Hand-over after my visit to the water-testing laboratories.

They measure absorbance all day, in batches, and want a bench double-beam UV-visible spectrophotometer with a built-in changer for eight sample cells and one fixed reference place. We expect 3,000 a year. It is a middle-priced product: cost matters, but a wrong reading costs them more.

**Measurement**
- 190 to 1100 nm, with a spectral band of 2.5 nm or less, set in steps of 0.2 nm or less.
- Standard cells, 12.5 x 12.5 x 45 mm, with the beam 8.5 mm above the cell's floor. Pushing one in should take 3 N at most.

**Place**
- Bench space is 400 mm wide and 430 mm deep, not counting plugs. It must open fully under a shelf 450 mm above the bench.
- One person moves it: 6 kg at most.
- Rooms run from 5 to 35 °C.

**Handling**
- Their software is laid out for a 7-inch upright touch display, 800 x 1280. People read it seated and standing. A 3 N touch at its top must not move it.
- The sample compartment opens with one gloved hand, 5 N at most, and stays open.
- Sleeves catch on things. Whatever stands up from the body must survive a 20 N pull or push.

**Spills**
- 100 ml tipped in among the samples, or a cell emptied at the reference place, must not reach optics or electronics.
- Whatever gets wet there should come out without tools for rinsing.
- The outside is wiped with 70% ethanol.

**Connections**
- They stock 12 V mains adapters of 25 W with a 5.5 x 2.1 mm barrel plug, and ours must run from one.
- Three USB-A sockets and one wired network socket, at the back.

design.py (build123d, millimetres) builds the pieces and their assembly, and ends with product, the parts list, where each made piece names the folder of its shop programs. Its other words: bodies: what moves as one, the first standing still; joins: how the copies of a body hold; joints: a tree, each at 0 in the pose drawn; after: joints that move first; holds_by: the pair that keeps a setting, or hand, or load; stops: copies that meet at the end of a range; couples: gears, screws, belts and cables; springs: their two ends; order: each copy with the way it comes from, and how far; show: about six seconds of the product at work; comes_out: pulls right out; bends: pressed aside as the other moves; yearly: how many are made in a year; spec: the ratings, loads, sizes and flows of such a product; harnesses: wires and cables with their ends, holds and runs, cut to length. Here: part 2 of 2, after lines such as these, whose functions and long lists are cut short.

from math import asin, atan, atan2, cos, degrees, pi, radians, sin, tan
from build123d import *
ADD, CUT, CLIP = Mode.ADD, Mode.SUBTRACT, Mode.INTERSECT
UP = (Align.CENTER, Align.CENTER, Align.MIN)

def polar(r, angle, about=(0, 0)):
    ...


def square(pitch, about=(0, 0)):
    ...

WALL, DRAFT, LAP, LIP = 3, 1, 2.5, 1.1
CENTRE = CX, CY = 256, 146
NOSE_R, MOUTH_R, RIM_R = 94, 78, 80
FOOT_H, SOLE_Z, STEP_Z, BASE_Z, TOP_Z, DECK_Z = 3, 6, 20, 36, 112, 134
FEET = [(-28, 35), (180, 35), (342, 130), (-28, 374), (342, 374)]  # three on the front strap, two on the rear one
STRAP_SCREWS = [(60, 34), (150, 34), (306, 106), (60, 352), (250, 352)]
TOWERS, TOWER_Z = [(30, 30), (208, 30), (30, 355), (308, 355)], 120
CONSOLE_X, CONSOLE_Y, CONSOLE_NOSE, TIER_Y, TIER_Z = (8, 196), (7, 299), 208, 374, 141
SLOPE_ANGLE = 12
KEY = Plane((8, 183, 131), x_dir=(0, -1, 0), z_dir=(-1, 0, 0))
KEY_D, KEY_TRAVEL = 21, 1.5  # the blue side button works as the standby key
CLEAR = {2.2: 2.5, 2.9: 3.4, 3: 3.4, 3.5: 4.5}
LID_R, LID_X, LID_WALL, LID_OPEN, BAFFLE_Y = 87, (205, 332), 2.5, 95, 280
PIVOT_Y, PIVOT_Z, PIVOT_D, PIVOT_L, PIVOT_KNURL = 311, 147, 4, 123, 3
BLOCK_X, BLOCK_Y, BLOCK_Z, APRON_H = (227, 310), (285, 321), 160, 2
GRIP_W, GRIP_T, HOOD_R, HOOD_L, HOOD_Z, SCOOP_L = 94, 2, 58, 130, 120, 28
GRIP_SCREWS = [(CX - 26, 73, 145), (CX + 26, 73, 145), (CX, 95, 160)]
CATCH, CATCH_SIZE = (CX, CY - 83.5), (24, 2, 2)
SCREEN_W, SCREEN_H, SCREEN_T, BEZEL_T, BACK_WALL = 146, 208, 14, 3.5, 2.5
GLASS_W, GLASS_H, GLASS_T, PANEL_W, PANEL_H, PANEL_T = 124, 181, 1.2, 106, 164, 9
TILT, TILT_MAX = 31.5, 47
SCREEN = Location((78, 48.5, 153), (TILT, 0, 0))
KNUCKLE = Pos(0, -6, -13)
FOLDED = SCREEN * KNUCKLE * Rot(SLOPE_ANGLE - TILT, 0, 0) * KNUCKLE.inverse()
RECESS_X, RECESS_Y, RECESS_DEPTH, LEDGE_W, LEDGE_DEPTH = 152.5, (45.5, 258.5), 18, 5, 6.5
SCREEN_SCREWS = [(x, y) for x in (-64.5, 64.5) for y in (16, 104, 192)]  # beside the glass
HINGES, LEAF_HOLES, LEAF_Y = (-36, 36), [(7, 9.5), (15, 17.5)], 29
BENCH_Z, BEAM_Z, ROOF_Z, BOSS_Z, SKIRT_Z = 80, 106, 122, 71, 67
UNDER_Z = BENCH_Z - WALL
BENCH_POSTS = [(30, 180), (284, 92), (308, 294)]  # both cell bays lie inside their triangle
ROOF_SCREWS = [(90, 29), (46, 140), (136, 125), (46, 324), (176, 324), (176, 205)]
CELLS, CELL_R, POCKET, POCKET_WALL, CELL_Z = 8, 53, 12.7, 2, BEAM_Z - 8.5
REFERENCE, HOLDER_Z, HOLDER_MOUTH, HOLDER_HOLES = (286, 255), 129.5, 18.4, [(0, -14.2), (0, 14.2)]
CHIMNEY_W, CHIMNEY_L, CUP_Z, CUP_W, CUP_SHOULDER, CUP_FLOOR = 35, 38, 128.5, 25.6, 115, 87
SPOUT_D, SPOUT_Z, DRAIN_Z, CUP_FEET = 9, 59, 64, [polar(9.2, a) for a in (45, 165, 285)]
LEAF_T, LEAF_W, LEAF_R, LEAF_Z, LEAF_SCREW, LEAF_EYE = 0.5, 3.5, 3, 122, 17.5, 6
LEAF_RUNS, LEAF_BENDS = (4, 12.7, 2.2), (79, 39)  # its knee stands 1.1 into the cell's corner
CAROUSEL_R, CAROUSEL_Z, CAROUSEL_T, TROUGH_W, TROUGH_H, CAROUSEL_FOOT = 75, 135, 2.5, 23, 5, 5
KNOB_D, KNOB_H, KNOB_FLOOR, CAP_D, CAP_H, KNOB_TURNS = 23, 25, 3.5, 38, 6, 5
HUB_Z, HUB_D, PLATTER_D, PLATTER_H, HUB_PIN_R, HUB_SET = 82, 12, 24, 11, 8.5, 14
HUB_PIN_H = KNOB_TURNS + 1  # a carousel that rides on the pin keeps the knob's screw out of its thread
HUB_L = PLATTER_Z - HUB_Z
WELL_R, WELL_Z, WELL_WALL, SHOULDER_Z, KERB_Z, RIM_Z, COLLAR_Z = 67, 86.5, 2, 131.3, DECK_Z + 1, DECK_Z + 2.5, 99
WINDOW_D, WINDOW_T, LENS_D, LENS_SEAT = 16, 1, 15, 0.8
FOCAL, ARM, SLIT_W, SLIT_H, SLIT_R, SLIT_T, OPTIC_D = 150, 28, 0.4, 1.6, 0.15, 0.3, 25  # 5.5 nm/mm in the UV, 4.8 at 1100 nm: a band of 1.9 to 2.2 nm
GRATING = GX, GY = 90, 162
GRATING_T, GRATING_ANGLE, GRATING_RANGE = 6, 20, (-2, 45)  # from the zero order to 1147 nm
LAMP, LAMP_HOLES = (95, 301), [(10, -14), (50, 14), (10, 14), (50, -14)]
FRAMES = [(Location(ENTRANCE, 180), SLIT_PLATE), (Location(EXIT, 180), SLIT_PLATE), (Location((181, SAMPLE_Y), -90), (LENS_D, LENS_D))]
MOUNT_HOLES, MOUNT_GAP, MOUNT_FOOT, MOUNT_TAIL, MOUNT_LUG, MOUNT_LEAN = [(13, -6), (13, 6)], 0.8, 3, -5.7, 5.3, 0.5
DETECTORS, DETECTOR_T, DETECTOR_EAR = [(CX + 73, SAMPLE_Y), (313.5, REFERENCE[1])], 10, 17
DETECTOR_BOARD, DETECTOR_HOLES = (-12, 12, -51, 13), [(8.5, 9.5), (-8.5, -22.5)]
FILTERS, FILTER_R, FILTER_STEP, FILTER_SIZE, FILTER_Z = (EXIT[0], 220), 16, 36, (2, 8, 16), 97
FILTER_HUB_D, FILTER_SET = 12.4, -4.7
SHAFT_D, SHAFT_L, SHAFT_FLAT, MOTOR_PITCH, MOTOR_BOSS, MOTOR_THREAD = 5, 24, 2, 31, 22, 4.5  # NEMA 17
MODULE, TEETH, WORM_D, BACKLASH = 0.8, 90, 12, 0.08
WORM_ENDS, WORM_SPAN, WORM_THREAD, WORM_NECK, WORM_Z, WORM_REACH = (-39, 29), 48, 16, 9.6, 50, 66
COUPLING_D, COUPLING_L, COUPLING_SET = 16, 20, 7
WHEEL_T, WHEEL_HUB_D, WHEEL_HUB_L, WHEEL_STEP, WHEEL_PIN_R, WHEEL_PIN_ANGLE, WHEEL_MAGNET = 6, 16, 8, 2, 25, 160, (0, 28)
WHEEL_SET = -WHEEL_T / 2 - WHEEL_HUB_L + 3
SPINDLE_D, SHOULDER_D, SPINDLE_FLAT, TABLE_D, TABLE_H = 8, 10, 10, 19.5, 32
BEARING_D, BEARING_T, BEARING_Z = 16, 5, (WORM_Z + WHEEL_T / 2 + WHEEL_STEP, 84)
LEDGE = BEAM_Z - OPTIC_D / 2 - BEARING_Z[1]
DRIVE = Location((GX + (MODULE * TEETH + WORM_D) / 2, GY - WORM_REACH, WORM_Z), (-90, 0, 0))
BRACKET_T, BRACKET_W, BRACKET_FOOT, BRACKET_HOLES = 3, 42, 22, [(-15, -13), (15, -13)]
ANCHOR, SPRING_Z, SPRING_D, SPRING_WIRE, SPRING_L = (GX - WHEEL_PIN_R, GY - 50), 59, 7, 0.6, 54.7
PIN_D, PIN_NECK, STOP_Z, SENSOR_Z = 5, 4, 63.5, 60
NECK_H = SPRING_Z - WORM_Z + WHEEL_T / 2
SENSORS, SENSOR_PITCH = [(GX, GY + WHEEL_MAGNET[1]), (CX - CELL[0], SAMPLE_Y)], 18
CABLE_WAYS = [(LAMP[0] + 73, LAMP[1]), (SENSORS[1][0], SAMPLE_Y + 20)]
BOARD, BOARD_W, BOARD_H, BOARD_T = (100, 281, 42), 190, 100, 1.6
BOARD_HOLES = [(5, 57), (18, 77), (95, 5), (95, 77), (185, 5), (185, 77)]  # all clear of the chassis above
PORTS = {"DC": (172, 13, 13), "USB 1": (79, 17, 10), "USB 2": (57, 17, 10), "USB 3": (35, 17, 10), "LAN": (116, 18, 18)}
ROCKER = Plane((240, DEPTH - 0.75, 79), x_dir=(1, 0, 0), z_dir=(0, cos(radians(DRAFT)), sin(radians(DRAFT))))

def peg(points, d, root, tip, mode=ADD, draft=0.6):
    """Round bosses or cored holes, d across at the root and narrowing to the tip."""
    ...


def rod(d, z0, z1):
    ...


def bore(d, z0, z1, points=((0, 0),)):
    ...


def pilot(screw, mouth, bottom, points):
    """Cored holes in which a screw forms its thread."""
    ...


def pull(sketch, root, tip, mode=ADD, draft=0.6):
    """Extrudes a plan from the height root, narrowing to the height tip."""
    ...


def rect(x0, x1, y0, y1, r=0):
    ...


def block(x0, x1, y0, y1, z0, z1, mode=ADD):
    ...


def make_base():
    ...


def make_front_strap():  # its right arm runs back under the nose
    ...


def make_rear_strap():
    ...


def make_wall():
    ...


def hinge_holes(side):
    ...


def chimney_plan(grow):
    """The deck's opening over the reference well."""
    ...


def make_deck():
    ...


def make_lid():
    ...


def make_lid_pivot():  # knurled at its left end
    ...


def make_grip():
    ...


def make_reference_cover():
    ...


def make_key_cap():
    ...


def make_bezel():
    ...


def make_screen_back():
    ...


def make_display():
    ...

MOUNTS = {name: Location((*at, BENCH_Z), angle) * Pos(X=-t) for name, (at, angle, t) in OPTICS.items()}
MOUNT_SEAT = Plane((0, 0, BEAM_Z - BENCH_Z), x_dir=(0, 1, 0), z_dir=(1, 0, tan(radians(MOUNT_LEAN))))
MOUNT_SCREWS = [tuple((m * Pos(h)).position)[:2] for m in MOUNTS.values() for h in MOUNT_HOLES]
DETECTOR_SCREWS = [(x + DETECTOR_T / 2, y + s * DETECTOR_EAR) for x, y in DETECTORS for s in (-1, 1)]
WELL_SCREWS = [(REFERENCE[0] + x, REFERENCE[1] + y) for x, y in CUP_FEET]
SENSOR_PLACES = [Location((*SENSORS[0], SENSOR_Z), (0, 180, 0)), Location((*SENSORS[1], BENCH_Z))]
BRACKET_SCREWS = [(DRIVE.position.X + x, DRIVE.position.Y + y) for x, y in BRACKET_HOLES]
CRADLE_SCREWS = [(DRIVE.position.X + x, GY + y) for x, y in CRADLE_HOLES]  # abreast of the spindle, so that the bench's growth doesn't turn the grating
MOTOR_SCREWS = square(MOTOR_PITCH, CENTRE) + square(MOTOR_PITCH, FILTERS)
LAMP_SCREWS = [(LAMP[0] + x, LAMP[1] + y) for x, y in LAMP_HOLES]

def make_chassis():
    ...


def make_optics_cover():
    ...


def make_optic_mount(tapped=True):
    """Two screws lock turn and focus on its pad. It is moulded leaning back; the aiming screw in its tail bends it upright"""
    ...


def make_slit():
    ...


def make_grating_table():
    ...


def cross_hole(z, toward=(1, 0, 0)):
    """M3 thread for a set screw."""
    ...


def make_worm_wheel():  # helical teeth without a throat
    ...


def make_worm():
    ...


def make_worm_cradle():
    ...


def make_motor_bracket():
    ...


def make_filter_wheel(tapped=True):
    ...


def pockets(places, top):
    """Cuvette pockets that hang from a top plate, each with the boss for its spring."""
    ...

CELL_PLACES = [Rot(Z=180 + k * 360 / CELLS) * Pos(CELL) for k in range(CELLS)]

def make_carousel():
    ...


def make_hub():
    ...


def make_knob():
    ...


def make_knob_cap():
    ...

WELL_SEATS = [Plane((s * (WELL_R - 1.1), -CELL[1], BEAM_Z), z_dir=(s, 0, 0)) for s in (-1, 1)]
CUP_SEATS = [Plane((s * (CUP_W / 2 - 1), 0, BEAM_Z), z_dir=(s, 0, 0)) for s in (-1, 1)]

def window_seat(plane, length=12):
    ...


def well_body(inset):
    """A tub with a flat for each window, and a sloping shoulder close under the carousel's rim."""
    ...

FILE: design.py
def make_well():
    """It hangs by its rim on the deck, clear of the optical bench, holds 130 ml and lifts out over the hub."""
    with BuildPart() as p:
        add(well_body(0))
        rod(2 * RIM_R, RIM_Z, KERB_Z)
        pull(rect(-MOUTH_R - 0.8, 1 - MOUTH_R, -2, 2), KERB_Z, DECK_Z - WALL, draft=1)  # key
        add(well_body(WELL_WALL), mode=CUT)
        peg([(0, 0)], PLATTER_D + 7.2, WELL_Z, COLLAR_Z, draft=1)
        peg([(0, 0)], PLATTER_D + 3.2, WELL_Z, COLLAR_Z, CUT, 1)
        add([window_seat(s) for s in WELL_SEATS], mode=CUT)
    return p.part


def cup_body(inset):
    """A funnel from round the deck's drip skirt, past the windows, down to the spout."""
    rise = 0.8 * inset
    sections = [Pos(Z=CUP_Z) * chimney_plan(4.8 - inset), Pos(Z=CUP_SHOULDER + 3 + rise) * chimney_plan(4.6 - inset)]
    for half, z in ((CUP_W / 2, CUP_SHOULDER), (CUP_W / 2 - 0.3, CUP_FLOOR + 4), (SPOUT_D / 2 + 0.5, CUP_FLOOR)):
        sections.append(Pos(Z=z + rise) * rect(inset - half, half - inset, inset - half, half - inset, 4 - inset))
    with BuildPart() as p:
        loft([section.face() for section in sections], ruled=True)
    return p.part


def make_reference_well():
    with BuildPart() as p:
        add(cup_body(0))
        peg(CUP_FEET, 6.4, CUP_FLOOR + 5, BENCH_Z)
        pilot(2.9, BENCH_Z, BENCH_Z + 7.5, CUP_FEET)
        peg([(0, 0)], SPOUT_D, CUP_FLOOR, SPOUT_Z)
        add(cup_body(WELL_WALL), mode=CUT)
        peg([(0, 0)], SPOUT_D - 3.4, CUP_FLOOR + 2, SPOUT_Z, CUT)
        peg(HOLDER_HOLES, 6.4, CUP_SHOULDER + 1.5, HOLDER_Z - WALL)
        pilot(2.9, HOLDER_Z - WALL, HOLDER_Z - WALL - 8, HOLDER_HOLES)
        add([window_seat(s) for s in CUP_SEATS], mode=CUT)
    return p.part


def make_reference_holder():
    """It comes out through the deck once the cover is lifted; its mouth is wider than the cover's hole"""
    half = HOLDER_MOUTH / 2
    with BuildPart() as p:
        pull(chimney_plan(-1.3), HOLDER_Z - WALL, HOLDER_Z, draft=1)
        pockets([Location()], HOLDER_Z)
        pull(rect(-half, half, -half, half), HOLDER_Z, HOLDER_Z - 5, CUT, 28)
        bore(CLEAR[2.9], HOLDER_Z, HOLDER_Z - WALL, HOLDER_HOLES)
    return p.part


def make_cell_spring():
    with BuildPart() as p:
        with BuildSketch(Plane.XZ):
            with BuildLine():
                run = Line((0, -LEAF_T / 2), (LEAF_RUNS[0], -LEAF_T / 2))
                for angle, length in zip(LEAF_BENDS, LEAF_RUNS[1:]):
                    arc = JernArc(run @ 1, run % 1, LEAF_R + LEAF_T / 2, -angle)
                    run = Line(arc @ 1, arc @ 1 + (arc % 1) * length)
            trace(line_width=LEAF_T)
        extrude(amount=LEAF_W / 2, both=True)
        Box(LEAF_EYE, LEAF_EYE, LEAF_T, align=(Align.CENTER, Align.CENTER, Align.MAX))
        bore(CLEAR[2.2], 0, -LEAF_T)
    return p.part


def ear_holes():
    return [Solid.make_cylinder(CLEAR[2.9] / 2, 40, Plane((s * DETECTOR_EAR, BENCH_Z - BEAM_Z + WALL, DETECTOR_T / 2), z_dir=(0, -1, 0))) for s in (-1, 1)]


def make_detector_shield():  # its bosses bear on the board's ground pads
    left, right, _, top = DETECTOR_BOARD
    foot = BENCH_Z - BEAM_Z
    with BuildPart() as p:
        pull(rect(left - 0.5, right + 0.5, foot + 1, top + 0.5, 1), 0, DETECTOR_T, draft=0.5)
        pull(rect(-DETECTOR_EAR - 4, DETECTOR_EAR + 4, foot, foot + WALL), 0, DETECTOR_T, draft=0.5)
        pull(rect(left + 1.5, right - 1.5, foot + 2, top - 1.5, 2), 0, DETECTOR_T - 1.8, CUT, 1)
        peg(DETECTOR_HOLES, 5.4, DETECTOR_T - 1, 0)
        pilot(2.2, 0, 6, DETECTOR_HOLES)
        bore(LENS_D - 2, 0, DETECTOR_T)
        bore(LENS_D + 0.2, DETECTOR_T, DETECTOR_T - LENS_SEAT)
        add(ear_holes(), mode=CUT)
    return p.part


def make_detector_board():
    with BuildPart() as p:
        block(*DETECTOR_BOARD, 0, BOARD_T)
        bore(2.7, 0, BOARD_T, DETECTOR_HOLES)
    return p.part


def make_main_board():
    with BuildPart() as p:
        block(0, BOARD_W, 0, BOARD_H, 0, BOARD_T)
        bore(3.5, 0, BOARD_T, BOARD_HOLES)
        bore(3.25, 0, BOARD_T, [(PORTS["LAN"][0] + s * 5.7, BOARD_H - 10.65) for s in (-1, 1)])  # pegs of the 8P8C jack
    return p.part


def make_window():
    return make_disc(WINDOW_D, WINDOW_T)


def make_preload_spring():
    return make_disc(SPRING_D, SPRING_L, SPRING_D - 2 * SPRING_WIRE)


def make_pin(d, length):
    with BuildPart() as p:
        rod(d, 0, length)
        chamfer(p.edges().filter_by(GeomType.CIRCLE), d / 10)
    return p.part


def make_necked_pin():
    with BuildPart() as p:
        add(make_pin(PIN_D, 20))
        bore(PIN_D, NECK_H - 0.8, NECK_H + 0.8)
        rod(PIN_NECK, NECK_H - 0.8, NECK_H + 0.8)
        rod(PIN_D + 0.1, 1, WHEEL_T)  # the ridges of its grooves
    return p.part


def make_set_screw(length):
    with BuildPart() as p:
        rod(3, 0, -length)
        with BuildSketch():
            RegularPolygon(0.75, 6, major_radius=False)
        extrude(amount=-1.5, mode=CUT)
    return p.part


def make_lens(t, focal):
    r = 0.46 * focal  # fused silica, plano-convex
    with BuildPart() as p:
        rod(LENS_D, 0, t + 1)
        with Locations((0, 0, t - r)):
            Sphere(r, rotation=(90, 0, 0), mode=CLIP)
    return p.part


def make_coupling():
    with BuildPart() as p:
        Cylinder(COUPLING_D / 2, COUPLING_L)
        Hole(SHAFT_D / 2)
        bore(SPINDLE_D, 0, COUPLING_L)
        for z in (-COUPLING_SET, COUPLING_SET):
            cross_hole(z)
    return p.part


def make_foot():
    with BuildPart() as p:
        peg([(0, 0)], 20, 0, -FOOT_H, draft=28)
    return p.part


def make_disc(d, t, hole=0):
    with BuildPart() as p:
        rod(d, 0, t)
        if hole:
            Hole(hole / 2)
    return p.part


def make_slab(x, y, z):
    with BuildPart() as p:
        Box(x, y, z, align=UP)
    return p.part


def make_screw(d, length, tapping=True):
    with BuildPart() as p:
        rod(1.88 * d, 0, 0.8 * d)
        fillet(p.edges().sort_by(Axis.Z)[-1], 0.4 * d)
        with Locations((0, 0, 0.8 * d)):
            Box(d, 0.2 * d, d, mode=CUT)
            Box(0.2 * d, d, d, mode=CUT)
        point = 0.8 * d if tapping else 0.12 * d
        rod(d, 0, point - length)
        peg([(0, 0)], d, point - length, -length, draft=26.5 if tapping else 45)
    return p.part


def make_knob_screw():
    with BuildPart() as p:
        with BuildSketch():
            RegularPolygon(5, 6, major_radius=False)
        extrude(amount=4)
        rod(6, 0, -20)
    return p.part


def make_motor():
    with BuildPart() as p:
        block(-21, 21, -21, 21, 0, -34)
        chamfer(p.edges().filter_by(Axis.Z), 4)
        rod(MOTOR_BOSS, 0, 2)
        block(21, 27, -8, 8, -24, -33)
        bore(3, 0, -MOTOR_THREAD, square(MOTOR_PITCH))
        bore(SHAFT_D + 0.05, 2, -20)
    return p.part


def make_motor_shaft():
    with BuildPart() as p:
        rod(SHAFT_D, -20, SHAFT_L)
        chamfer(p.edges().sort_by(Axis.Z)[-1], 0.6)
        block(SHAFT_FLAT, 5, -5, 5, 5, SHAFT_L, CUT)
    return p.part


def make_lamp():
    with BuildPart() as p:
        block(0, 60, -21, 21, 0, 38)
        with Locations(Location((0, 0, BEAM_Z - BENCH_Z), (0, -90, 0))):
            Cylinder(10, 8, align=UP)
        bore(3, 0, 7, LAMP_HOLES)
    return p.part


def make_home_sensor():
    with BuildPart() as p:
        pull(rect(-12.7, 12.7, -5.5, 5.5, 2), 0, 3, draft=0)
        bore(3.2, 0, 3, [(-SENSOR_PITCH / 2, 0), (SENSOR_PITCH / 2, 0)])
    return p.part


def make_hinge_leaf(side):
    """Half of a friction hinge: -1 on the deck, 1 on the screen. Dogs between the knuckles end its swing."""
    face = -SCREEN_T if side > 0 else 3 - RECESS_DEPTH
    with BuildPart() as p:
        block(side * 2, side * 19, KNUCKLE.position.Y, LEAF_Y, face, face - 3)
        bore(3, face, face - 3, [(side * x, y) for x, y in LEAF_HOLES])
        with Locations(KNUCKLE * Plane.YZ.location):
            with Locations((0, 0, side * 10)):
                Cylinder(3.5, 18)
            with Locations(Rot(Z=80 + side * 80)):
                Cylinder(3.5, 2, 160 if side < 0 else 200 - TILT_MAX + SLOPE_ANGLE, align=(Align.NONE, Align.NONE, Align.CENTER))
            Cylinder(1.5, 36, mode=ADD if side < 0 else CUT)
    return p.part


def make_key_switch():
    with BuildPart() as p:
        rod(15, 0, 1.5)
        rod(12, 0, -18)
        peg([(0, 0)], 12.9, -WALL, -WALL - 3, draft=10)
        bore(4.1, 1.5, -2)
        bore(6.1, -2, -4 - KEY_TRAVEL)
    return p.part


def make_key_plunger():
    with BuildPart() as p:
        rod(4, -2, 13)
        rod(6, -2, -4)
    return p.part


def make_rocker():
    with BuildPart() as p:
        for x, y, z0, z1 in ((10.5, 7.5, 0, 2), (8, 5, 2, 4), (9.5, 6.35, 0, -11), (3.9, 2.4, -11, -17.1)):
            block(-x, x, -y, y, z0, z1)
        pull(rect(-10.1, 10.1, -3, 3), -WALL - 0.1, -WALL - 4, draft=10)
    return p.part


def make_tie_mount():
    with BuildPart() as p:
        Box(12.5, 12.5, 1, align=UP)
        Box(4, 7, 3.5, align=UP)
        block(-2, 2, -1.5, 1.5, 1, 2.4, CUT)
    return p.part


def make_cuvette():
    with BuildPart() as p:
        Box(12.5, 12.5, 45, align=UP)
        block(-5, 5, -5, 5, 1.25, 45, CUT)
    return p.part


def copies(name, last, first=1):
    return [f"{name}-{k}" for k in range(first, last + 1)]


def spot(place, *local):
    return list((place * Pos(*local)).position)


def way(place, *local):
    return list((place * Pos(*local)).position - place.position)


def put(names, side=(0, 0, 1), travel=60):
    return {"put": [names] if isinstance(names, str) else names, "from": list(side), "travel": travel}


OVER, BELOW = Rot(180, 0, 0), (0, 0, -1)
SEATS = {name: mount * MOUNT_SEAT.location for name, mount in MOUNTS.items()}
MOTORS = [DRIVE, Location((*FILTERS, UNDER_Z), 90), Location((*CENTRE, UNDER_Z), 180)]
TABLE, WHEEL = [Location((*GRATING, z), GRATING_ANGLE) for z in (BEARING_Z[1], WORM_Z)]
WORM = DRIVE * Pos(Z=WORM_REACH)
COUPLING = WORM * Pos(Z=WORM_ENDS[0] - 1.5)
FRAMED = [at * Location((0, 0, BEAM_Z), (0.6 - 90, 0, 0)) for at, _ in FRAMES]
WHEEL_PIN = polar(WHEEL_PIN_R, WHEEL_PIN_ANGLE + GRATING_ANGLE, GRATING)
SPRING_LINE = Plane((*ANCHOR, SPRING_Z), z_dir=Vector(WHEEL_PIN) - Vector(ANCHOR)).offset(-(PIN_NECK + SPRING_WIRE + 0.1) / 2).location
TURRET, HUB = Location((*FILTERS, FILTER_Z), 90), Location((*CENTRE, HUB_Z), 180)
POCKETS = [Pos(CENTRE) * at for at in CELL_PLACES] + [Pos(REFERENCE)]
LEAVES = [at * Location((*polar(LEAF_SCREW, 135), LEAF_Z), -45) for at in POCKETS]
EYES = [Plane((x + DETECTOR_T, y, BEAM_Z), x_dir=(0, -1, 0), z_dir=(-1, 0, 0)).location for x, y in DETECTORS]
WINDOWS = [Pos(CENTRE) * s.location for s in WELL_SEATS] + [Pos(REFERENCE) * s.location for s in CUP_SEATS]
FILTER_PLACES = [TURRET * Rot(Z=k * FILTER_STEP) * Pos(X=-FILTER_R) for k in (1, 2, 3)]
TIES = [Location((x, y, UNDER_Z), turn) * OVER for x, y, turn in ((172, 200, 0), (196, 232, 0), (110, 262, 90), (214, 232, 0), (258, 232, 45))]
TIES += [FOLDED * Pos(x, y, -RECESS_DEPTH - WALL) * OVER for x, y in ((0, 50), (5, 160), (-20, 160))]
TIES += [Pos(x, 325, TIER_Z - WALL) * OVER for x in (90, 60)] + [SCREEN * Pos(0, 15, -BEZEL_T) * OVER]

if __name__ == "__main__":
    small, medium, large = make_screw(2.2, 6.5), make_screw(2.9, 9.5), make_screw(3.5, 13)
    m3x6, m3x8, set_screw, aiming_screw = make_screw(3, 6, False), make_screw(3, 8, False), make_set_screw(4), make_set_screw(8)
    mirror, glass, mount, slit = make_disc(OPTIC_D, 5), make_slab(*FILTER_SIZE), make_optic_mount(), make_slit()
    motor, shaft, sensor, leaf = make_motor(), make_motor_shaft(), make_home_sensor(), make_cell_spring()
    shield, detector, window, cuvette = make_detector_shield(), make_detector_board(), make_window(), make_cuvette()
    foot, catch, tie_mount, washer, lens = make_foot(), make_slab(*CATCH_SIZE), make_tie_mount(), make_disc(7, 0.5, 3.2), make_lens(5.5, 20)
    outer_ring, inner_ring = make_disc(BEARING_D, BEARING_T, 10.9), make_disc(10.6, BEARING_T, SPINDLE_D)
    deck_leaf, screen_leaf = make_hinge_leaf(-1), make_hinge_leaf(1)
    races = [Pos(*GRATING, BEARING_Z[0]), Pos(*GRATING, BEARING_Z[1] - BEARING_T), WORM * Pos(Z=-WORM_SPAN / 2 - BEARING_T), WORM * Pos(Z=WORM_SPAN / 2)]
    assembly = Compound(children=[
        Location() * make_base(),  # Base-1
        Location() * make_front_strap(),  # Front strap-1
        Location() * make_rear_strap(),  # Rear strap-1
        *[Pos(*at, FOOT_H) * OVER * medium for at in STRAP_SCREWS],  # Strap screw
        *[Pos(*at, FOOT_H) * foot for at in FEET],  # Foot
        Location() * make_wall(),  # Wall-1
        Location() * make_deck(),  # Deck-1
        *[Pos(*at, TOWER_Z - WALL) * OVER * large for at in TOWERS],  # Housing screw
        ROCKER.location * make_rocker(),  # Power switch-1
        KEY.location * make_key_switch(),  # Standby switch-1
        KEY.location * make_key_plunger(),  # Standby plunger-1
        KEY.offset(5).location * make_key_cap(),  # Button-1
        Location() * make_lid(),  # Lid-1
        Location() * make_grip(),  # Grip-1
        *[Pos(x, y, z - LID_WALL) * OVER * medium for x, y, z in GRIP_SCREWS],  # Grip screw
        Location((LID_X[0] + 0.5, PIVOT_Y, PIVOT_Z), (0, 90, 0)) * make_lid_pivot(),  # Lid pivot-1
        *[Pos(*CATCH, z) * catch for z in (DECK_Z - 2.1, DECK_Z + 0.2)],  # Lid magnet
        Pos(Z=DECK_Z - 1.5) * make_reference_cover(),  # Reference cover-1
        SCREEN * make_bezel(),  # Bezel-1
        SCREEN * make_screen_back(),  # Screen back-1
        SCREEN * Pos(Y=SCREEN_H / 2) * make_display(),  # Display-1
        *[SCREEN * Pos(*at, BACK_WALL - SCREEN_T) * OVER * medium for at in SCREEN_SCREWS],  # Screen screw
        *[FOLDED * Pos(X=x) * deck_leaf for x in HINGES],  # Hinge foot
        *[SCREEN * Pos(X=x) * screen_leaf for x in HINGES],  # Hinge wing
        *[SCREEN * Pos(*at, BACK_WALL + 2.5 - SCREEN_T) * m3x8 for at in hinge_holes(1)],  # Wing screw
        *[FOLDED * Pos(*at, -RECESS_DEPTH - WALL) * OVER * washer for at in hinge_holes(-1)],  # Hinge washer
        *[FOLDED * Pos(*at, -RECESS_DEPTH - WALL - 0.5) * OVER * m3x6 for at in hinge_holes(-1)],  # Hinge screw
        Pos(BOARD) * make_main_board(),  # Main board-1
        *[Pos(BOARD) * Pos(*at, BOARD_T) * medium for at in BOARD_HOLES],  # Board screw
        Location() * make_chassis(),  # Chassis-1
        *[Pos(*at, BENCH_Z) * large for at in BENCH_POSTS],  # Chassis screw
        Pos(Z=ROOF_Z) * make_optics_cover(),  # Optics cover-1
        *[Pos(*at, ROOF_Z + 2.5) * medium for at in ROOF_SCREWS],  # Cover screw
        Pos(*LAMP, BENCH_Z) * make_lamp(),  # Flash lamp-1
        *[Pos(*at, UNDER_Z) * OVER * m3x8 for at in LAMP_SCREWS],  # Lamp screw
        *[at * mount for at in MOUNTS.values()],  # Optic mount
        *[Pos(*at, BENCH_Z + MOUNT_FOOT) * medium for at in MOUNT_SCREWS],  # Mount screw
        *[at * Pos(MOUNT_TAIL, 0, 7.9) * aiming_screw for at in MOUNTS.values()],  # Aiming screw
        *[at * slit for at in FRAMED[:2]],  # Slit
        FRAMED[2] * make_lens(2.5, 75),  # Field lens-1
        *[SEATS[name] * mirror for name in ("Collimator", "Camera")],  # Concave mirror
        SEATS["Condenser"] * mirror,  # Condenser mirror-1
        SEATS["Relay"] * mirror,  # Relay mirror-1
        SEATS["Fold"] * mirror,  # Fold mirror-1
        SEATS["Splitter"] * make_disc(OPTIC_D, 1),  # Beam splitter-1
        *[at * motor for at in MOTORS],  # Stepper
        *[at * shaft for at in MOTORS],  # Stepper shaft
        *[Pos(*at, BENCH_Z) * m3x6 for at in MOTOR_SCREWS],  # Motor screw
        DRIVE * make_motor_bracket(),  # Motor bracket-1
        *[DRIVE * Pos(*at, BRACKET_T) * m3x6 for at in square(MOTOR_PITCH)],  # Bracket screw
        *[Pos(*at, BENCH_Z) * m3x6 for at in BRACKET_SCREWS + CRADLE_SCREWS],  # Bracket screw
        WORM * make_worm_cradle(),  # Worm cradle-1
        WORM * make_worm(),  # Worm-1
        COUPLING * make_coupling(),  # Coupling-1
        COUPLING * Location((SHAFT_FLAT + 4, 0, -COUPLING_SET), (0, 90, 0)) * set_screw,  # Set screw with thread lock-1
        COUPLING * Location((SPINDLE_D / 2 + 3.99, 0, COUPLING_SET), (0, 90, 0)) * set_screw,  # Set screw with thread lock-4
        *[at * outer_ring for at in races],  # Bearing outer ring
        *[at * inner_ring for at in races],  # Bearing inner ring
        TABLE * make_grating_table(),  # Grating table-1
        TABLE * Pos(0, GRATING_T / 2, LEDGE) * make_slab(OPTIC_D, GRATING_T, OPTIC_D),  # Grating-1
        WHEEL * make_worm_wheel(),  # Worm wheel-1
        WHEEL * Location((0, -SPINDLE_D / 2 - 3.5, WHEEL_SET), (90, 0, 0)) * set_screw,  # Set screw with thread lock-2
        Pos(*WHEEL_PIN, WORM_Z - WHEEL_T / 2) * make_necked_pin(),  # Stop pin-1
        SPRING_LINE * Rot(Z=90) * make_preload_spring(),  # Preload spring-1
        Pos(*ANCHOR, SPRING_Z + NECK_H) * OVER * make_necked_pin(),  # Anchor pin-1
        WHEEL * Pos(*WHEEL_MAGNET, WHEEL_T / 2 - 3) * make_disc(6, 3),  # Wheel magnet-1
        POCKETS[0] * Pos(Z=CELL_Z - POCKET_WALL - 4) * make_disc(8, 4),  # Carousel magnet-1
        *[at * sensor for at in SENSOR_PLACES],  # Home sensor
        *[at * Pos(s * SENSOR_PITCH / 2, 0, 3) * medium for at in SENSOR_PLACES for s in (-1, 1)],  # Sensor screw
        TURRET * make_filter_wheel(),  # Filter wheel-1
        TURRET * Location((SHAFT_FLAT + 4, 0, FILTER_SET), (0, 90, 0)) * set_screw,  # Set screw with thread lock-5
        FILTER_PLACES[0] * glass,  # Clear filter-1
        FILTER_PLACES[1] * glass,  # Yellow filter-1
        FILTER_PLACES[2] * glass,  # Red filter-1
        *[at * shield for at in EYES],  # Detector shield
        *[at * Pos(Z=-BOARD_T) * detector for at in EYES],  # Detector board
        *[at * Pos(*hole, -BOARD_T) * OVER * small for at in EYES for hole in DETECTOR_HOLES],  # Detector screw
        *[at * Pos(Z=DETECTOR_T - LENS_SEAT) * lens for at in EYES],  # Lens
        *[Pos(*at, BENCH_Z + WALL) * medium for at in DETECTOR_SCREWS],  # Ear screw
        Pos(REFERENCE) * make_reference_well(),  # Reference well-1
        *[Pos(*at, UNDER_Z) * OVER * medium for at in WELL_SCREWS],  # Well screw
        Pos(REFERENCE) * make_reference_holder(),  # Reference holder-1
        *[Pos(REFERENCE) * Pos(*at, HOLDER_Z) * medium for at in HOLDER_HOLES],  # Holder screw
        Pos(CENTRE) * make_well(),  # Well-1
        *[at * window for at in WINDOWS],  # Window
        HUB * make_hub(),  # Hub-1
        HUB * Location((SHAFT_FLAT + 4, 0, HUB_SET), (0, 90, 0)) * set_screw,  # Set screw with thread lock-3
        HUB * Pos(HUB_PIN_R, 0, HUB_L - HUB_PIN_H) * make_pin(3, 2 * HUB_PIN_H),  # Locating pin-1
        Pos(CENTRE) * make_carousel(),  # Carousel-1
        *[at * leaf for at in LEAVES],  # Cell spring
        *[at * Pos(Z=-LEAF_T) * OVER * small for at in LEAVES],  # Pocket screw
        Pos(*CENTRE, CAROUSEL_Z) * make_knob(),  # Knob-1
        Pos(*CENTRE, CAROUSEL_Z + KNOB_FLOOR) * make_knob_screw(),  # Knob screw-1
        Pos(*CENTRE, CAROUSEL_Z + KNOB_H) * make_knob_cap(),  # Knob cap-1
        Pos(*CENTRE, CAROUSEL_Z - CAROUSEL_T - KNOB_TURNS - 1.3) * make_disc(10, 0.8, 5.93),  # Retaining washer-1
        *[at * Pos(0.1, -0.1, CELL_Z) * cuvette for at in (POCKETS[0], POCKETS[-1])],  # Cuvette
        *[at * tie_mount for at in TIES],  # Tie mount
    ])

CHARCOAL, BLACK, BLUE = "#4a4e56 plastic", "#18191b plastic", "#3f8fc8 plastic"
MADE = {"Base": ("PC-ABS", "#2b2d2f plastic"), "Wall": ("PC-ABS", "#dddcd6 plastic"), "Deck": ("PC-ABS", CHARCOAL),
        "Lid": ("PC-ABS", CHARCOAL), "Grip": ("ABS", BLUE), "Button": ("ABS", BLUE), "Reference cover": ("PC-ABS", CHARCOAL),
        "Bezel": ("PC-ABS", "#747579 plastic"), "Screen back": ("PC-ABS", CHARCOAL), "Chassis": ("PBT-GF30", BLACK),
        "Optics cover": ("ABS", BLACK), "Optic mount": ("PBT-GF30", BLACK), "Filter wheel": ("PBT-GF30", BLACK),
        "Well": ("PBT-GF30", BLACK), "Carousel": ("PBT-GF30", BLACK), "Reference holder": ("PBT-GF30", BLACK),
        "Detector shield": ("PC ESD", BLACK), "Knob": ("ABS", BLACK), "Knob cap": ("ABS", "#6f9fd4 plastic"),
        "Slit": ("stainless steel 304", "blackened steel"), "Motor bracket": ("galvanised steel DX51D", "zinc steel"),
        "Worm": ("stainless steel 303", "stainless steel"), "Worm wheel": ("brass C360", "brass"),
        "Grating table": ("aluminium 6061-T6", "black anodised aluminium"), "Hub": ("stainless steel 303", "stainless steel"),
        "Preload spring": ("spring steel", "steel"), "Cell spring": ("stainless spring steel 301", "stainless steel"),
        "Worm cradle": ("galvanised steel DX51D", "zinc steel"), "Lid pivot": ("stainless steel 303", "stainless steel"),
        "Reference well": ("PBT-GF30", BLACK), "Window": ("quartz glass", "clear"),
        **dict.fromkeys(("Front strap", "Rear strap"), ("aluminium 6061-T6", "black anodised aluminium")),
        "Main board": ("FR4", "green plastic"), "Detector board": ("FR4", "black plastic")}
STANDARD = {"TAPPING 2.2x6.5": ["Pocket screw", "Detector screw"], "TAPPING 3.5x13": ["Housing screw", "Chassis screw"],
            "TAPPING 2.9x9.5": [f"{use} screw" for use in ("Grip", "Screen", "Board", "Cover", "Mount", "Sensor", "Ear", "Well", "Holder", "Strap")],
            "ISO7045 M3x6": ["Hinge screw", "Bracket screw", "Motor screw"], "ISO7045 M3x8": ["Wing screw", "Lamp screw"],
            "ISO4026 M3x4": ["Set screw with thread lock"], "ISO4026 M3x8": ["Aiming screw"], "ISO7089 M3": ["Hinge washer"],
            "ISO4017 M6x20": ["Knob screw"], "ISO2338 3x12": ["Locating pin"],
            "MAGNET 6x3": ["Wheel magnet"], "MAGNET 8x4": ["Carousel magnet"], "BEARING 688": ["Bearing outer ring", "Bearing inner ring"], "FOOT 20x3": ["Foot"]}
STEPPER, TORQUE_HINGE, PUSH = "NEMA 17 stepper motor 42 x 34, 1.8 deg, 12 V 0.4 A", "torque hinge 0.9 N m, end stop at 35 deg", "snap-in push switch 12 mm, momentary, 3 N"
UNITS = {"Display": ("7 inch touch display module 800 x 1280, serial, 5 V 3 W", "#101a20 plastic", 190),
         "Flash lamp": ("xenon flash lamp module with pulse supply, 12 V 2 W", "aluminium", 140),
         "Stepper": (STEPPER, "blackened steel", 215), "Stepper shaft": (STEPPER, "steel", 7),
         "Hinge foot": (TORQUE_HINGE, "blackened steel", 14), "Hinge wing": (TORQUE_HINGE, "blackened steel", 12),
         "Standby switch": (PUSH, BLACK, 4), "Standby plunger": (PUSH, BLACK, 0.5),
         "Power switch": ("snap-in rocker switch 21 x 15, 6 A", BLACK, 5),
         "Home sensor": ("flange-mount Hall sensor with leads, 5 V", BLACK, 2),
         "Retaining washer": ("nylon screw retainer M6", "white plastic", 0.1),
         "Lid magnet": ("ferrite bar magnet 24 x 2 x 2", "dark grey paint", 0.5),
         "Coupling": ("flexible beam coupling 16 x 20, bores 5 and 8", "aluminium", 8),
         **dict.fromkeys(("Stop pin", "Anchor pin"), ("grooved pin with neck DIN 1469, 5 x 20", "stainless steel", 3)),
         "Tie mount": ("adhesive cable tie mount 12.5 x 12.5, nylon", "white plastic", 0.3),
         "Concave mirror": ("concave mirror 25 mm f 150, UV aluminium", "chrome", 6),
         "Condenser mirror": ("toroidal mirror 25 mm f 28, UV aluminium", "chrome", 6),
         "Relay mirror": ("toroidal mirror 25 mm f 46, UV aluminium", "chrome", 6),
         "Fold mirror": ("plane mirror 25 mm, UV aluminium", "chrome", 6),
         "Grating": ("plane grating 25 x 25 x 6, 1200 lines/mm", "chrome", 9),
         "Beam splitter": ("polka-dot beam splitter 25 mm, fused silica", "clear", 1),
         "Field lens": ("fused silica lens 15 mm f 75", "clear", 0.8), "Lens": ("fused silica lens 15 mm f 20", "clear", 1.5),
         "Clear filter": ("long-pass filter 320 nm, 8 x 16 x 2", "clear", 0.7),
         "Yellow filter": ("long-pass filter 495 nm, 8 x 16 x 2", "yellow glass", 0.7),
         "Red filter": ("long-pass filter 665 nm, 8 x 16 x 2", "red glass", 0.7),
         "Cuvette": ("quartz cuvette 12.5 x 12.5 x 45", "clear", 6)}
PIECES = {name: {"folder": name.lower().replace(" ", "_"), "material": material, "finish": finish} for name, (material, finish) in MADE.items()}
PIECES |= {name: {"bought": size} for size, names in STANDARD.items() for name in names}
PIECES |= {name: {"bought": unit, "finish": finish, "grams": grams} for name, (unit, finish, grams) in UNITS.items()}
for rinsed in ("Pocket screw", "Holder screw", "Knob screw", "Strap screw"):
    PIECES[rinsed]["material"] = "stainless steel 304"
PIECES["Cell spring"]["flexible"] = PIECES["Cuvette"]["prop"] = True


def tapped(points, z0, z1, d=3, pitch=0.5):
    return [{"male": False, "d": d, "pitch": pitch, "from": [*at, z0], "to": [*at, z1]} for at in points]


PIECES["Stepper"]["threads"] = tapped(square(MOTOR_PITCH), 0, -MOTOR_THREAD)
PIECES["Coupling"]["threads"] = [{"male": False, "d": 3, "pitch": 0.5, "from": [COUPLING_D / 2, 0, z], "to": [d / 2, 0, z]}
                                 for d, z in ((SHAFT_D, -COUPLING_SET), (SPINDLE_D, COUPLING_SET))]
PIECES["Flash lamp"]["threads"] = tapped(LAMP_HOLES, 0, 7)
PIECES["Hinge wing"]["threads"] = tapped(LEAF_HOLES, -SCREEN_T, -SCREEN_T - 3)
PIECES["Hinge foot"]["threads"] = tapped([(-x, y) for x, y in LEAF_HOLES], -RECESS_DEPTH, 3 - RECESS_DEPTH)

GLASSES = ["Condenser mirror-1", "Concave mirror-1", "Concave mirror-2", "Relay mirror-1", "Beam splitter-1", "Fold mirror-1"]
BEARINGS = [[f"Bearing outer ring-{k}", f"Bearing inner ring-{k}"] for k in (1, 2, 3, 4)]
FACING, LID_UP, LIFT = way(SCREEN, 0, 0, 1), {"lid": LID_OPEN}, 50
SWEEP = [a - GRATING_ANGLE for a in GRATING_RANGE]
LEFT, RIGHT, FRONT, REAR = (-1, 0, 0), (1, 0, 0), (0, -1, 0), (0, 1, 0)

BENCH_STEPS = [
    put("Chassis-1"), put(copies("Tie mount", 5), BELOW), put(BEARINGS[0], BELOW), put(BEARINGS[1]),
    put("Home sensor-1", BELOW), put(copies("Sensor screw", 2), BELOW), put("Home sensor-2"), put(copies("Sensor screw", 4, 3)),
    # The grating is bonded in a laser jig, with its face and grooves parallel to the spindle; each pair of bearings cures under an end load
    {"group": "grating", "steps": [put("Grating table-1"), put("Grating-1")]}, put("@grating", travel=100),
    {"group": "wheel", "steps": [put("Worm wheel-1"), put(["Stop pin-1", "Wheel magnet-1"])]},
    put("@wheel", BELOW), put("Set screw with thread lock-2", way(WHEEL, 0, -1, 0), 40),
    {"group": "worm", "steps": [put("Worm cradle-1"), put(BEARINGS[2], FRONT), put("Worm-1", REAR, 80), put(BEARINGS[3], REAR),
                                put("Coupling-1", FRONT), put("Set screw with thread lock-4", RIGHT)]},
    {"put": ["@worm"], "path": [[10, 0, 0], [0, 0, -60]]}, put(copies("Bracket screw", 8, 7)),  # slid into mesh against a 0.05 shim, then tightened
    {"group": "wavelength drive", "steps": [put("Motor bracket-1"), put(["Stepper-1", "Stepper shaft-1"], FRONT), put(copies("Bracket screw", 4), REAR)]},
    {"put": ["@wavelength drive"], "path": [[0, -10, 0], [0, 0, -60]]}, put(copies("Bracket screw", 6, 5)), put("Set screw with thread lock-1", RIGHT),
    put("Anchor pin-1", BELOW), {"put": ["Preload spring-1"], "in_place": "opened"},  # its loops are hooked into the pins' necks
    put(["Stepper-2", "Stepper shaft-2"], BELOW), put(["Stepper-3", "Stepper shaft-3"], BELOW), put(copies("Motor screw", 8)),
    put("Flash lamp-1"), put(copies("Lamp screw", 4), BELOW), put(copies("Slit", 2) + ["Field lens-1"]),
    {"group": "filters", "steps": [put("Filter wheel-1"), put(["Clear filter-1", "Yellow filter-1", "Red filter-1"])]},
    put("@filters"), {"put": ["Set screw with thread lock-5"], "path": [[0, 25, 0], [0, 0, 60]]},
    *[step for k, glass in enumerate(GLASSES, 1) for step in (
        {"group": f"optic {k}", "steps": [put(f"Optic mount-{k}"), put(glass, way([*MOUNTS.values()][k - 1], *RIGHT))]},
        {"put": [f"@optic {k}"], "path": [[0, 2, 0], [0, 0, 60]]})],
    put(copies("Aiming screw", 6)), put(copies("Mount screw", 12)),
    *[step for k in (1, 2) for step in (
        {"group": f"detector {k}", "steps": [put(f"Detector shield-{k}"), put(f"Lens-{k}", LEFT), put(f"Detector board-{k}", RIGHT),
                                             put(copies("Detector screw", 2 * k, 2 * k - 1), RIGHT)]},
        put(f"@detector {k}", travel=80))],
    put(copies("Ear screw", 4)),
    {"group": "reference well", "steps": [put("Reference well-1"), put("Window-3", LEFT), put("Window-4", RIGHT)]},
    put("@reference well", travel=80), put(copies("Well screw", 3), BELOW),
    {"group": "hub", "steps": [put("Hub-1"), put("Locating pin-1")]}, put("@hub"), put("Set screw with thread lock-3", LEFT, 40)]
DECK_STEPS = [
    put("Deck-1"), put(copies("Tie mount", 10, 6), BELOW),
    put("Lid magnet-1"), put(["Standby switch-1", "Standby plunger-1"], LEFT), put("Button-1", LEFT),
    {"group": "screen", "steps": [put("Screen back-1"), put(copies("Hinge wing", 2) + copies("Hinge foot", 2), way(SCREEN, *BELOW)), put(copies("Wing screw", 4), FACING),
                                  {"group": "front", "steps": [put("Bezel-1"), put("Tie mount-11", way(SCREEN, *BELOW)), put("Display-1", FACING)]}, put("@front", FACING),
                                  put(copies("Screen screw", 6), way(SCREEN, *BELOW))]},
    put("@screen"), put(copies("Hinge washer", 4), way(FOLDED, *BELOW)), put(copies("Hinge screw", 4), way(FOLDED, *BELOW))]


def terminal(on, by, place, at, out, row, **more):
    return {"on": on, "by": by, "at": spot(place, *at), "out": way(place, *out), "row": way(place, *row), **more}


def lead(name, ref, unit, nets, via, amps, size="AWG26", after="@hub", closed="@bench", pins=range(1, 7)):
    """Wires from a unit to its plug on the main board; "t3" on the way is a tie on the third mount."""
    holds = {f"t{k}": {"tie": f"Tie mount-{k}", "at": spot(at, 0, 0, 5.2), "along": way(at, *REAR)} for k, at in enumerate(TIES, 1) if f"t{k}" in via}
    colours = ("red", "black", "yellow", "blue", "green", "white")
    return {"name": name, "after": after, "ends": {"unit": unit, "main": {"board": "Main board-1", "ref": ref, "after": closed, "keyed": "label"}},
            "holds": holds, "runs": [{"via": ["unit", *via, "main"], "cover": "twisted"}],
            "wires": [[net, f"unit.{pin}", f"main.{k}", f"{size} {colour}", amps] for k, (net, pin, colour) in enumerate(zip(nets.split(), pins, colours), 1)]}


def motor_lead(k, name, via):
    socket = terminal(f"Stepper-{k}", "JST PH 6", MOTORS[k - 1], (27, 0, -28.5), RIGHT, REAR)
    return lead(name, f"J{k + 2}", socket, f"M{k}A1 M{k}A2 M{k}B2 M{k}B1", via, 0.25, pins=(1, 3, 4, 6))


HARNESSES = [
    motor_lead(1, "Wavelength motor", [150, "t1", 150]), motor_lead(2, "Filter motor", [120]), motor_lead(3, "Changer motor", [120, "t2", 95]),
    *[lead(name, f"J{k + 5}", terminal(f"Home sensor-{k}", "lead", SENSOR_PLACES[k - 1], (0, 5.5, 1.5), REAR, RIGHT, pitch=1.2),
           f"+5V HOME{k} GND", via, 0.01)
      for k, name, via in ((1, "Grating home", [85, "t3", 150]), (2, "Changer home", [110, [*CABLE_WAYS[1], UNDER_Z], "t4", 110]))],
    lead("Lamp", "J8", terminal("Flash lamp-1", "lead", Pos(*LAMP, BENCH_Z), (60, 0, 16), RIGHT, REAR, pitch=2),
         "+12V GND FLASH", [110, [*CABLE_WAYS[0], UNDER_Z]], 0.2, "AWG24"),
    *[lead(name, f"J{k + 8}", {"board": f"Detector board-{k}", "ref": "J1"}, f"+5V GND RESET CONV SCK SDO>SDO{k}", via, 0.02)
      for k, name, via in ((1, "Sample detector", [125, "t5", 80]), (2, "Reference detector", [80]))],
    lead("Power switch", "J2", terminal("Power switch-1", "spade 4.8", ROCKER.location, (0, 0, -17.1), BELOW, RIGHT, pitch=7),
         "FUSED +12V", [65], 2.5, "AWG22", after="Power switch-1", closed="Power switch-1"),
    lead("Display", "J11", terminal("Display-1", "JST PH 4", SCREEN, (0, (SCREEN_H - PANEL_H) / 2 + 20, -6.3), FRONT, RIGHT),
         "+5V GND TO_DISPLAY FROM_DISPLAY", [25, "t11", 65, spot(SCREEN, 0, 10, -SCREEN_T), "t6", 115, "t7", 130, "t9", 160], 0.6, "AWG26 flex", after="Display-1", closed="@deck"),
    lead("Standby key", "J12", terminal("Standby switch-1", "lead", KEY.location, (0, 0, -18), BELOW, RIGHT, pitch=4),
         "KEY GND", [70, "t8", 130, "t10", 160], 0.01, after="Standby switch-1", closed="@deck")]


def act(name, joint, grip, at, by, *curve, hold="Base-1"):
    return {"act": name, "joint": joint, "from": curve[0][0], "to": curve[-1][0], "grip": grip, "at": at, "hold": hold, "by": by, "curve": curve, "source": "worked"}


HOOD_LIP, UNSCREWED = [CX, CY - LID_R + 5, HOOD_Z + HOOD_R - 2], 360 * KNOB_TURNS
ACTS = [
    act("key press", "button", "Button-1", list(KEY.offset(15).origin), ["bought switch's spring"], (0, 1), (1, 3), (1.2, 2), (KEY_TRAVEL, 3)),
    act("tilt the screen", "tilt", "Screen back-1", spot(SCREEN, 0, SCREEN_H - 2, 2), ["bought torque hinges"], (SLOPE_ANGLE - TILT, 10.2), (TILT_MAX - TILT, 9.6)),
    act("raise the lid", "lid", "Grip-1", HOOD_LIP, copies("Lid magnet", 2), (0, 2), (2, 1.1), (45, 0.7), (80, 0), (LID_OPEN, -0.3)),
    *[act(f"push in the {cell} cuvette", cell, f"Cuvette-{k}", spot(POCKETS[leaf - 1], 0, -5.6, CELL_Z + 45), [[f"Cell spring-{leaf}", f"Cuvette-{k}"]],
          (LIFT, 0), (12, 0), (8, 1.6), (6, 1.3), (0, 1.3)) for k, cell, leaf in ((1, "sample", 1), (2, "reference", CELLS + 1))],
    act("lower the lid", "lid", "Grip-1", HOOD_LIP, copies("Lid magnet", 2), (LID_OPEN, 0.3), (80, 0), (45, -0.7), (2, -1.1), (0, -2)),
    act("undo the carousel's knob", "knob", "Knob cap-1", [*CENTRE, CAROUSEL_Z + KNOB_H], [["Knob-1", "Carousel-1"]], (0, 400), (30, 10), (UNSCREWED, 5), hold="Carousel-1"),
    act("lift", "carousel", "Knob cap-1", [*CENTRE, CAROUSEL_Z + KNOB_H], [], (0, 1.3), (LIFT, 1.3))]

product = {
    "name": "Double-beam UV-Vis spectrophotometer with 8-cell changer",
    "yearly": 3000,
    "pieces": PIECES,
    "bodies": {
        "frame": ["Base-1"],
        "lid": ["Lid-1", "Grip-1", "Lid magnet-2", "Lid pivot-1", *copies("Grip screw", 3)],
        "screen": ["Bezel-1", "Screen back-1", "Display-1", *copies("Screen screw", 6), *copies("Hinge wing", 2), *copies("Wing screw", 4), "Tie mount-11"],
        "button": ["Button-1", "Standby plunger-1"],
        "worm": ["Worm-1", "Coupling-1", "Stepper shaft-1", "Set screw with thread lock-1", "Set screw with thread lock-4", *copies("Bearing inner ring", 4, 3)],
        "grating": ["Grating table-1", "Grating-1", "Worm wheel-1", "Set screw with thread lock-2", "Stop pin-1", "Wheel magnet-1", *copies("Bearing inner ring", 2)],
        "filters": ["Filter wheel-1", "Stepper shaft-2", "Set screw with thread lock-5", "Clear filter-1", "Yellow filter-1", "Red filter-1"],
        "hub": ["Hub-1", "Stepper shaft-3", "Set screw with thread lock-3", "Locating pin-1"],
        "carousel": ["Carousel-1", "Carousel magnet-1", *copies("Cell spring", CELLS), *copies("Pocket screw", CELLS)],
        "knob": ["Knob-1", "Knob screw-1", "Knob cap-1", "Retaining washer-1"],
        "sample": ["Cuvette-1"], "reference": ["Cuvette-2"]},

    "joins": [
        *[[foot, on, "glue"] for foot, on in zip(copies("Foot", len(FEET)), 3 * ["Front strap-1"] + 2 * ["Rear strap-1"])],
        *[[glass, f"Optic mount-{k}", "glue"] for k, glass in enumerate(GLASSES, 1)],
        *[[f"{colour} filter-1", "Filter wheel-1", "glue"] for colour in ("Clear", "Yellow", "Red")],
        *[[ring, "Chassis-1", "glue"] for ring in copies("Bearing outer ring", 2)],
        *[[ring, "Grating table-1", "glue"] for ring in copies("Bearing inner ring", 2)],
        *[[f"Tie mount-{k}", on, "glue"] for k, on in enumerate(5 * ["Chassis-1"] + 5 * ["Deck-1"] + ["Bezel-1"], 1)],
        *[[ring, on, "glue"] for pair in BEARINGS[2:] for ring, on in zip(pair, ("Worm cradle-1", "Worm-1"))],
        *[[plate, "Chassis-1", "glue"] for plate in ("Slit-1", "Slit-2", "Field lens-1")],
        *[[f"Lens-{k}", f"Detector shield-{k}", "glue"] for k in (1, 2)],
        *[[f"Window-{k}", on, "glue"] for k, on in enumerate(2 * ["Well-1"] + 2 * ["Reference well-1"], 1)],
        ["Power switch-1", "Wall-1", "snap"], ["Standby switch-1", "Deck-1", "snap"], ["Button-1", "Standby plunger-1", "glue"],
        ["Lid magnet-1", "Deck-1", "glue"], ["Lid magnet-2", "Lid-1", "glue"], ["Reference cover-1", "Deck-1", "rests"],
        ["Display-1", "Bezel-1", "glue"], ["Grating-1", "Grating table-1", "glue"], ["Stop pin-1", "Worm wheel-1", "press"],
        ["Anchor pin-1", "Chassis-1", "glue"], ["Wheel magnet-1", "Worm wheel-1", "glue"], ["Carousel magnet-1", "Carousel-1", "glue"],
        ["Well-1", "Deck-1", "rests"], ["Lid pivot-1", "Lid-1", "press"], ["Locating pin-1", "Hub-1", "press"],
        ["Knob screw-1", "Knob-1", "glue"], ["Knob cap-1", "Knob-1", "glue"],
        ["Retaining washer-1", "Knob screw-1", "press"]],  # its lip sits in the thread's groove
    "joints": [
        {"name": "lid", "type": "hinge", "on": "frame", "moves": "lid", "at": [sum(BLOCK_X) / 2, PIVOT_Y, PIVOT_Z], "axis": LEFT, "range": [0, LID_OPEN]},
        {"name": "tilt", "type": "hinge", "on": "frame", "moves": "screen", "at": spot(SCREEN * KNUCKLE), "axis": RIGHT,
         "range": [SLOPE_ANGLE - TILT, TILT_MAX - TILT], "holds_by": ["Hinge foot-1", "Hinge wing-1"]},
        {"name": "button", "type": "slide", "on": "frame", "moves": "button", "at": list(KEY.origin), "axis": RIGHT, "range": [0, KEY_TRAVEL]},  # the switch returns it
        {"name": "worm", "type": "hinge", "on": "frame", "moves": "worm", "at": spot(DRIVE), "axis": FRONT, "range": [a * TEETH for a in SWEEP]},
        {"name": "grating", "type": "hinge", "on": "frame", "moves": "grating", "at": spot(TABLE), "axis": [0, 0, 1], "range": SWEEP},
        {"name": "filters", "type": "hinge", "on": "frame", "moves": "filters", "at": spot(MOTORS[1]), "axis": [0, 0, 1]},
        {"name": "changer", "type": "hinge", "on": "frame", "moves": "hub", "at": spot(MOTORS[2]), "axis": [0, 0, 1]},
        {"name": "carousel", "type": "slide", "on": "hub", "moves": "carousel", "at": [*CENTRE, CAROUSEL_Z], "axis": [0, 0, 1], "range": [0, LIFT],
         "comes_out": True, "holds_by": "hand", "after": LID_UP | {"knob": UNSCREWED}},
        {"name": "knob", "type": "screw", "on": "hub", "moves": "knob", "at": [*CENTRE, CAROUSEL_Z], "axis": [0, 0, 1], "pitch": 1,
         "range": [0, UNSCREWED], "comes_out": True, "after": LID_UP},  # it leaves the hub's thread, stays captive in the carousel and lifts it
        *[{"name": cell, "type": "slide", "on": on, "moves": cell, "at": spot(pocket, 0, 0, BEAM_Z), "axis": [0, 0, 1], "range": [0, LIFT], "comes_out": True,
           "holds_by": "hand", "after": LID_UP} for cell, on, pocket in (("sample", "carousel", POCKETS[0]), ("reference", "frame", POCKETS[-1]))]],
    "stops": [
        *[{"joint": "lid", "at": a, "between": ["Lid-1", "Deck-1"]} for a in (0, LID_OPEN)],
        *[{"joint": "grating", "at": a, "between": ["Stop pin-1", "Chassis-1"]} for a in SWEEP],
        *[{"joint": "button", "at": a, "between": ["Standby plunger-1", "Standby switch-1"]} for a in (0, KEY_TRAVEL)],
        {"joint": "tilt", "at": SLOPE_ANGLE - TILT, "between": ["Screen back-1", "Deck-1"]},
        {"joint": "tilt", "at": TILT_MAX - TILT, "between": ["Hinge wing-1", "Hinge foot-1"]},
        {"joint": "sample", "at": 0, "between": ["Cuvette-1", "Carousel-1"]}, {"joint": "reference", "at": 0, "between": ["Cuvette-2", "Reference holder-1"]},
        {"joint": "carousel", "at": 0, "between": ["Carousel-1", "Hub-1"]}, {"joint": "knob", "at": 0, "between": ["Knob-1", "Carousel-1"]}],
    "couples": [{"follows": "grating", "drive": "worm", "ratio": 1 / TEETH, "between": ["Worm wheel-1", "Worm-1"]}],
    "bends": [["Cell spring-1", "Cuvette-1"], ["Cell spring-9", "Cuvette-2"]],
    "springs": [{"copy": "Preload spring-1", "from": ["frame", spot(SPRING_LINE)], "to": ["grating", spot(SPRING_LINE, 0, 0, SPRING_L)]}],
    "harnesses": HARNESSES,
    # Volts and watts are those of the outside mains adapter
    "spec": {"size": [390, 385, None], "volts": 12, "watts": 25, "range_c": [5, 35], "wetted": copies("Cuvette", 2), "meets": ["water", "ethanol"], "acts": ACTS,
             "mates": [["Carousel-1", "cuvette holder"], ["Reference holder-1", "cuvette holder"], ["Cuvette-1", "cuvette"]],
             "work": [{"drive": "worm", "by": "motor", "out": "grating", "travel": 43, "newtons": 100, "rated": 70}],  # the shunts hold this motor to 0.11 A
             "loads": [{"joint": "lid", "newtons": 25}, {"joint": "tilt", "newtons": 25}]},  # the instrument begins to tip before these are reached
    "order": [
        put("Base-1"), put(["Front strap-1", "Rear strap-1"], BELOW), put(copies("Strap screw", len(STRAP_SCREWS)), BELOW),
        put(copies("Foot", len(FEET)), BELOW), put("Main board-1"), put(copies("Board screw", 6)),
        {"group": "bench", "steps": BENCH_STEPS}, put("@bench", travel=120), put(copies("Chassis screw", 3)),
        put("Wall-1", travel=120), put("Power switch-1", REAR),
        # With the lamp firing, each mount is aimed in the light's order for the most signal at both detectors, and locked
        put("Optics cover-1"), put(copies("Cover screw", 6)),
        {"group": "deck", "steps": DECK_STEPS}, put("@deck"), put(copies("Housing screw", 4), BELOW, 140),
        {"group": "well", "steps": [put("Well-1"), put("Window-1", LEFT), put("Window-2", RIGHT)]}, put("@well"),
        {"group": "carousel", "steps": [
            put("Carousel-1"), put(copies("Cell spring", CELLS) + ["Carousel magnet-1"], BELOW), put(copies("Pocket screw", CELLS), BELOW),
            put("Knob-1"), put("Knob screw-1"), put("Knob cap-1"), put("Retaining washer-1", BELOW)]}, put("@carousel"),
        {"group": "reference", "steps": [put("Reference holder-1"), put("Cell spring-9", BELOW), put("Pocket screw-9", BELOW)]},
        put("@reference"), put(copies("Holder screw", 2)), put("Reference cover-1"), put(copies("Cuvette", 2)),
        {"group": "lid", "steps": [put("Lid-1"), put("Grip-1"), put(copies("Grip screw", 3) + ["Lid magnet-2"], BELOW)]},
        put("@lid", travel=80), put("Lid pivot-1", LEFT, 130)],
    "show": [{"move": {"lid": LID_OPEN, "tilt": 12}, "seconds": 1.3}, {"move": {"sample": LIFT}, "seconds": 0.5}, {"move": {"sample": 0}, "seconds": 0.5},
             {"move": {"changer": 45, "worm": -1800, "filters": -36}, "seconds": 0.8}, {"move": {"changer": 90, "worm": 1800, "filters": -108}, "seconds": 0.8},
             {"move": {"changer": 360, "worm": 0, "filters": 0}, "seconds": 1.5}, {"move": {"lid": 0, "tilt": 0}, "seconds": 1.2}],
}
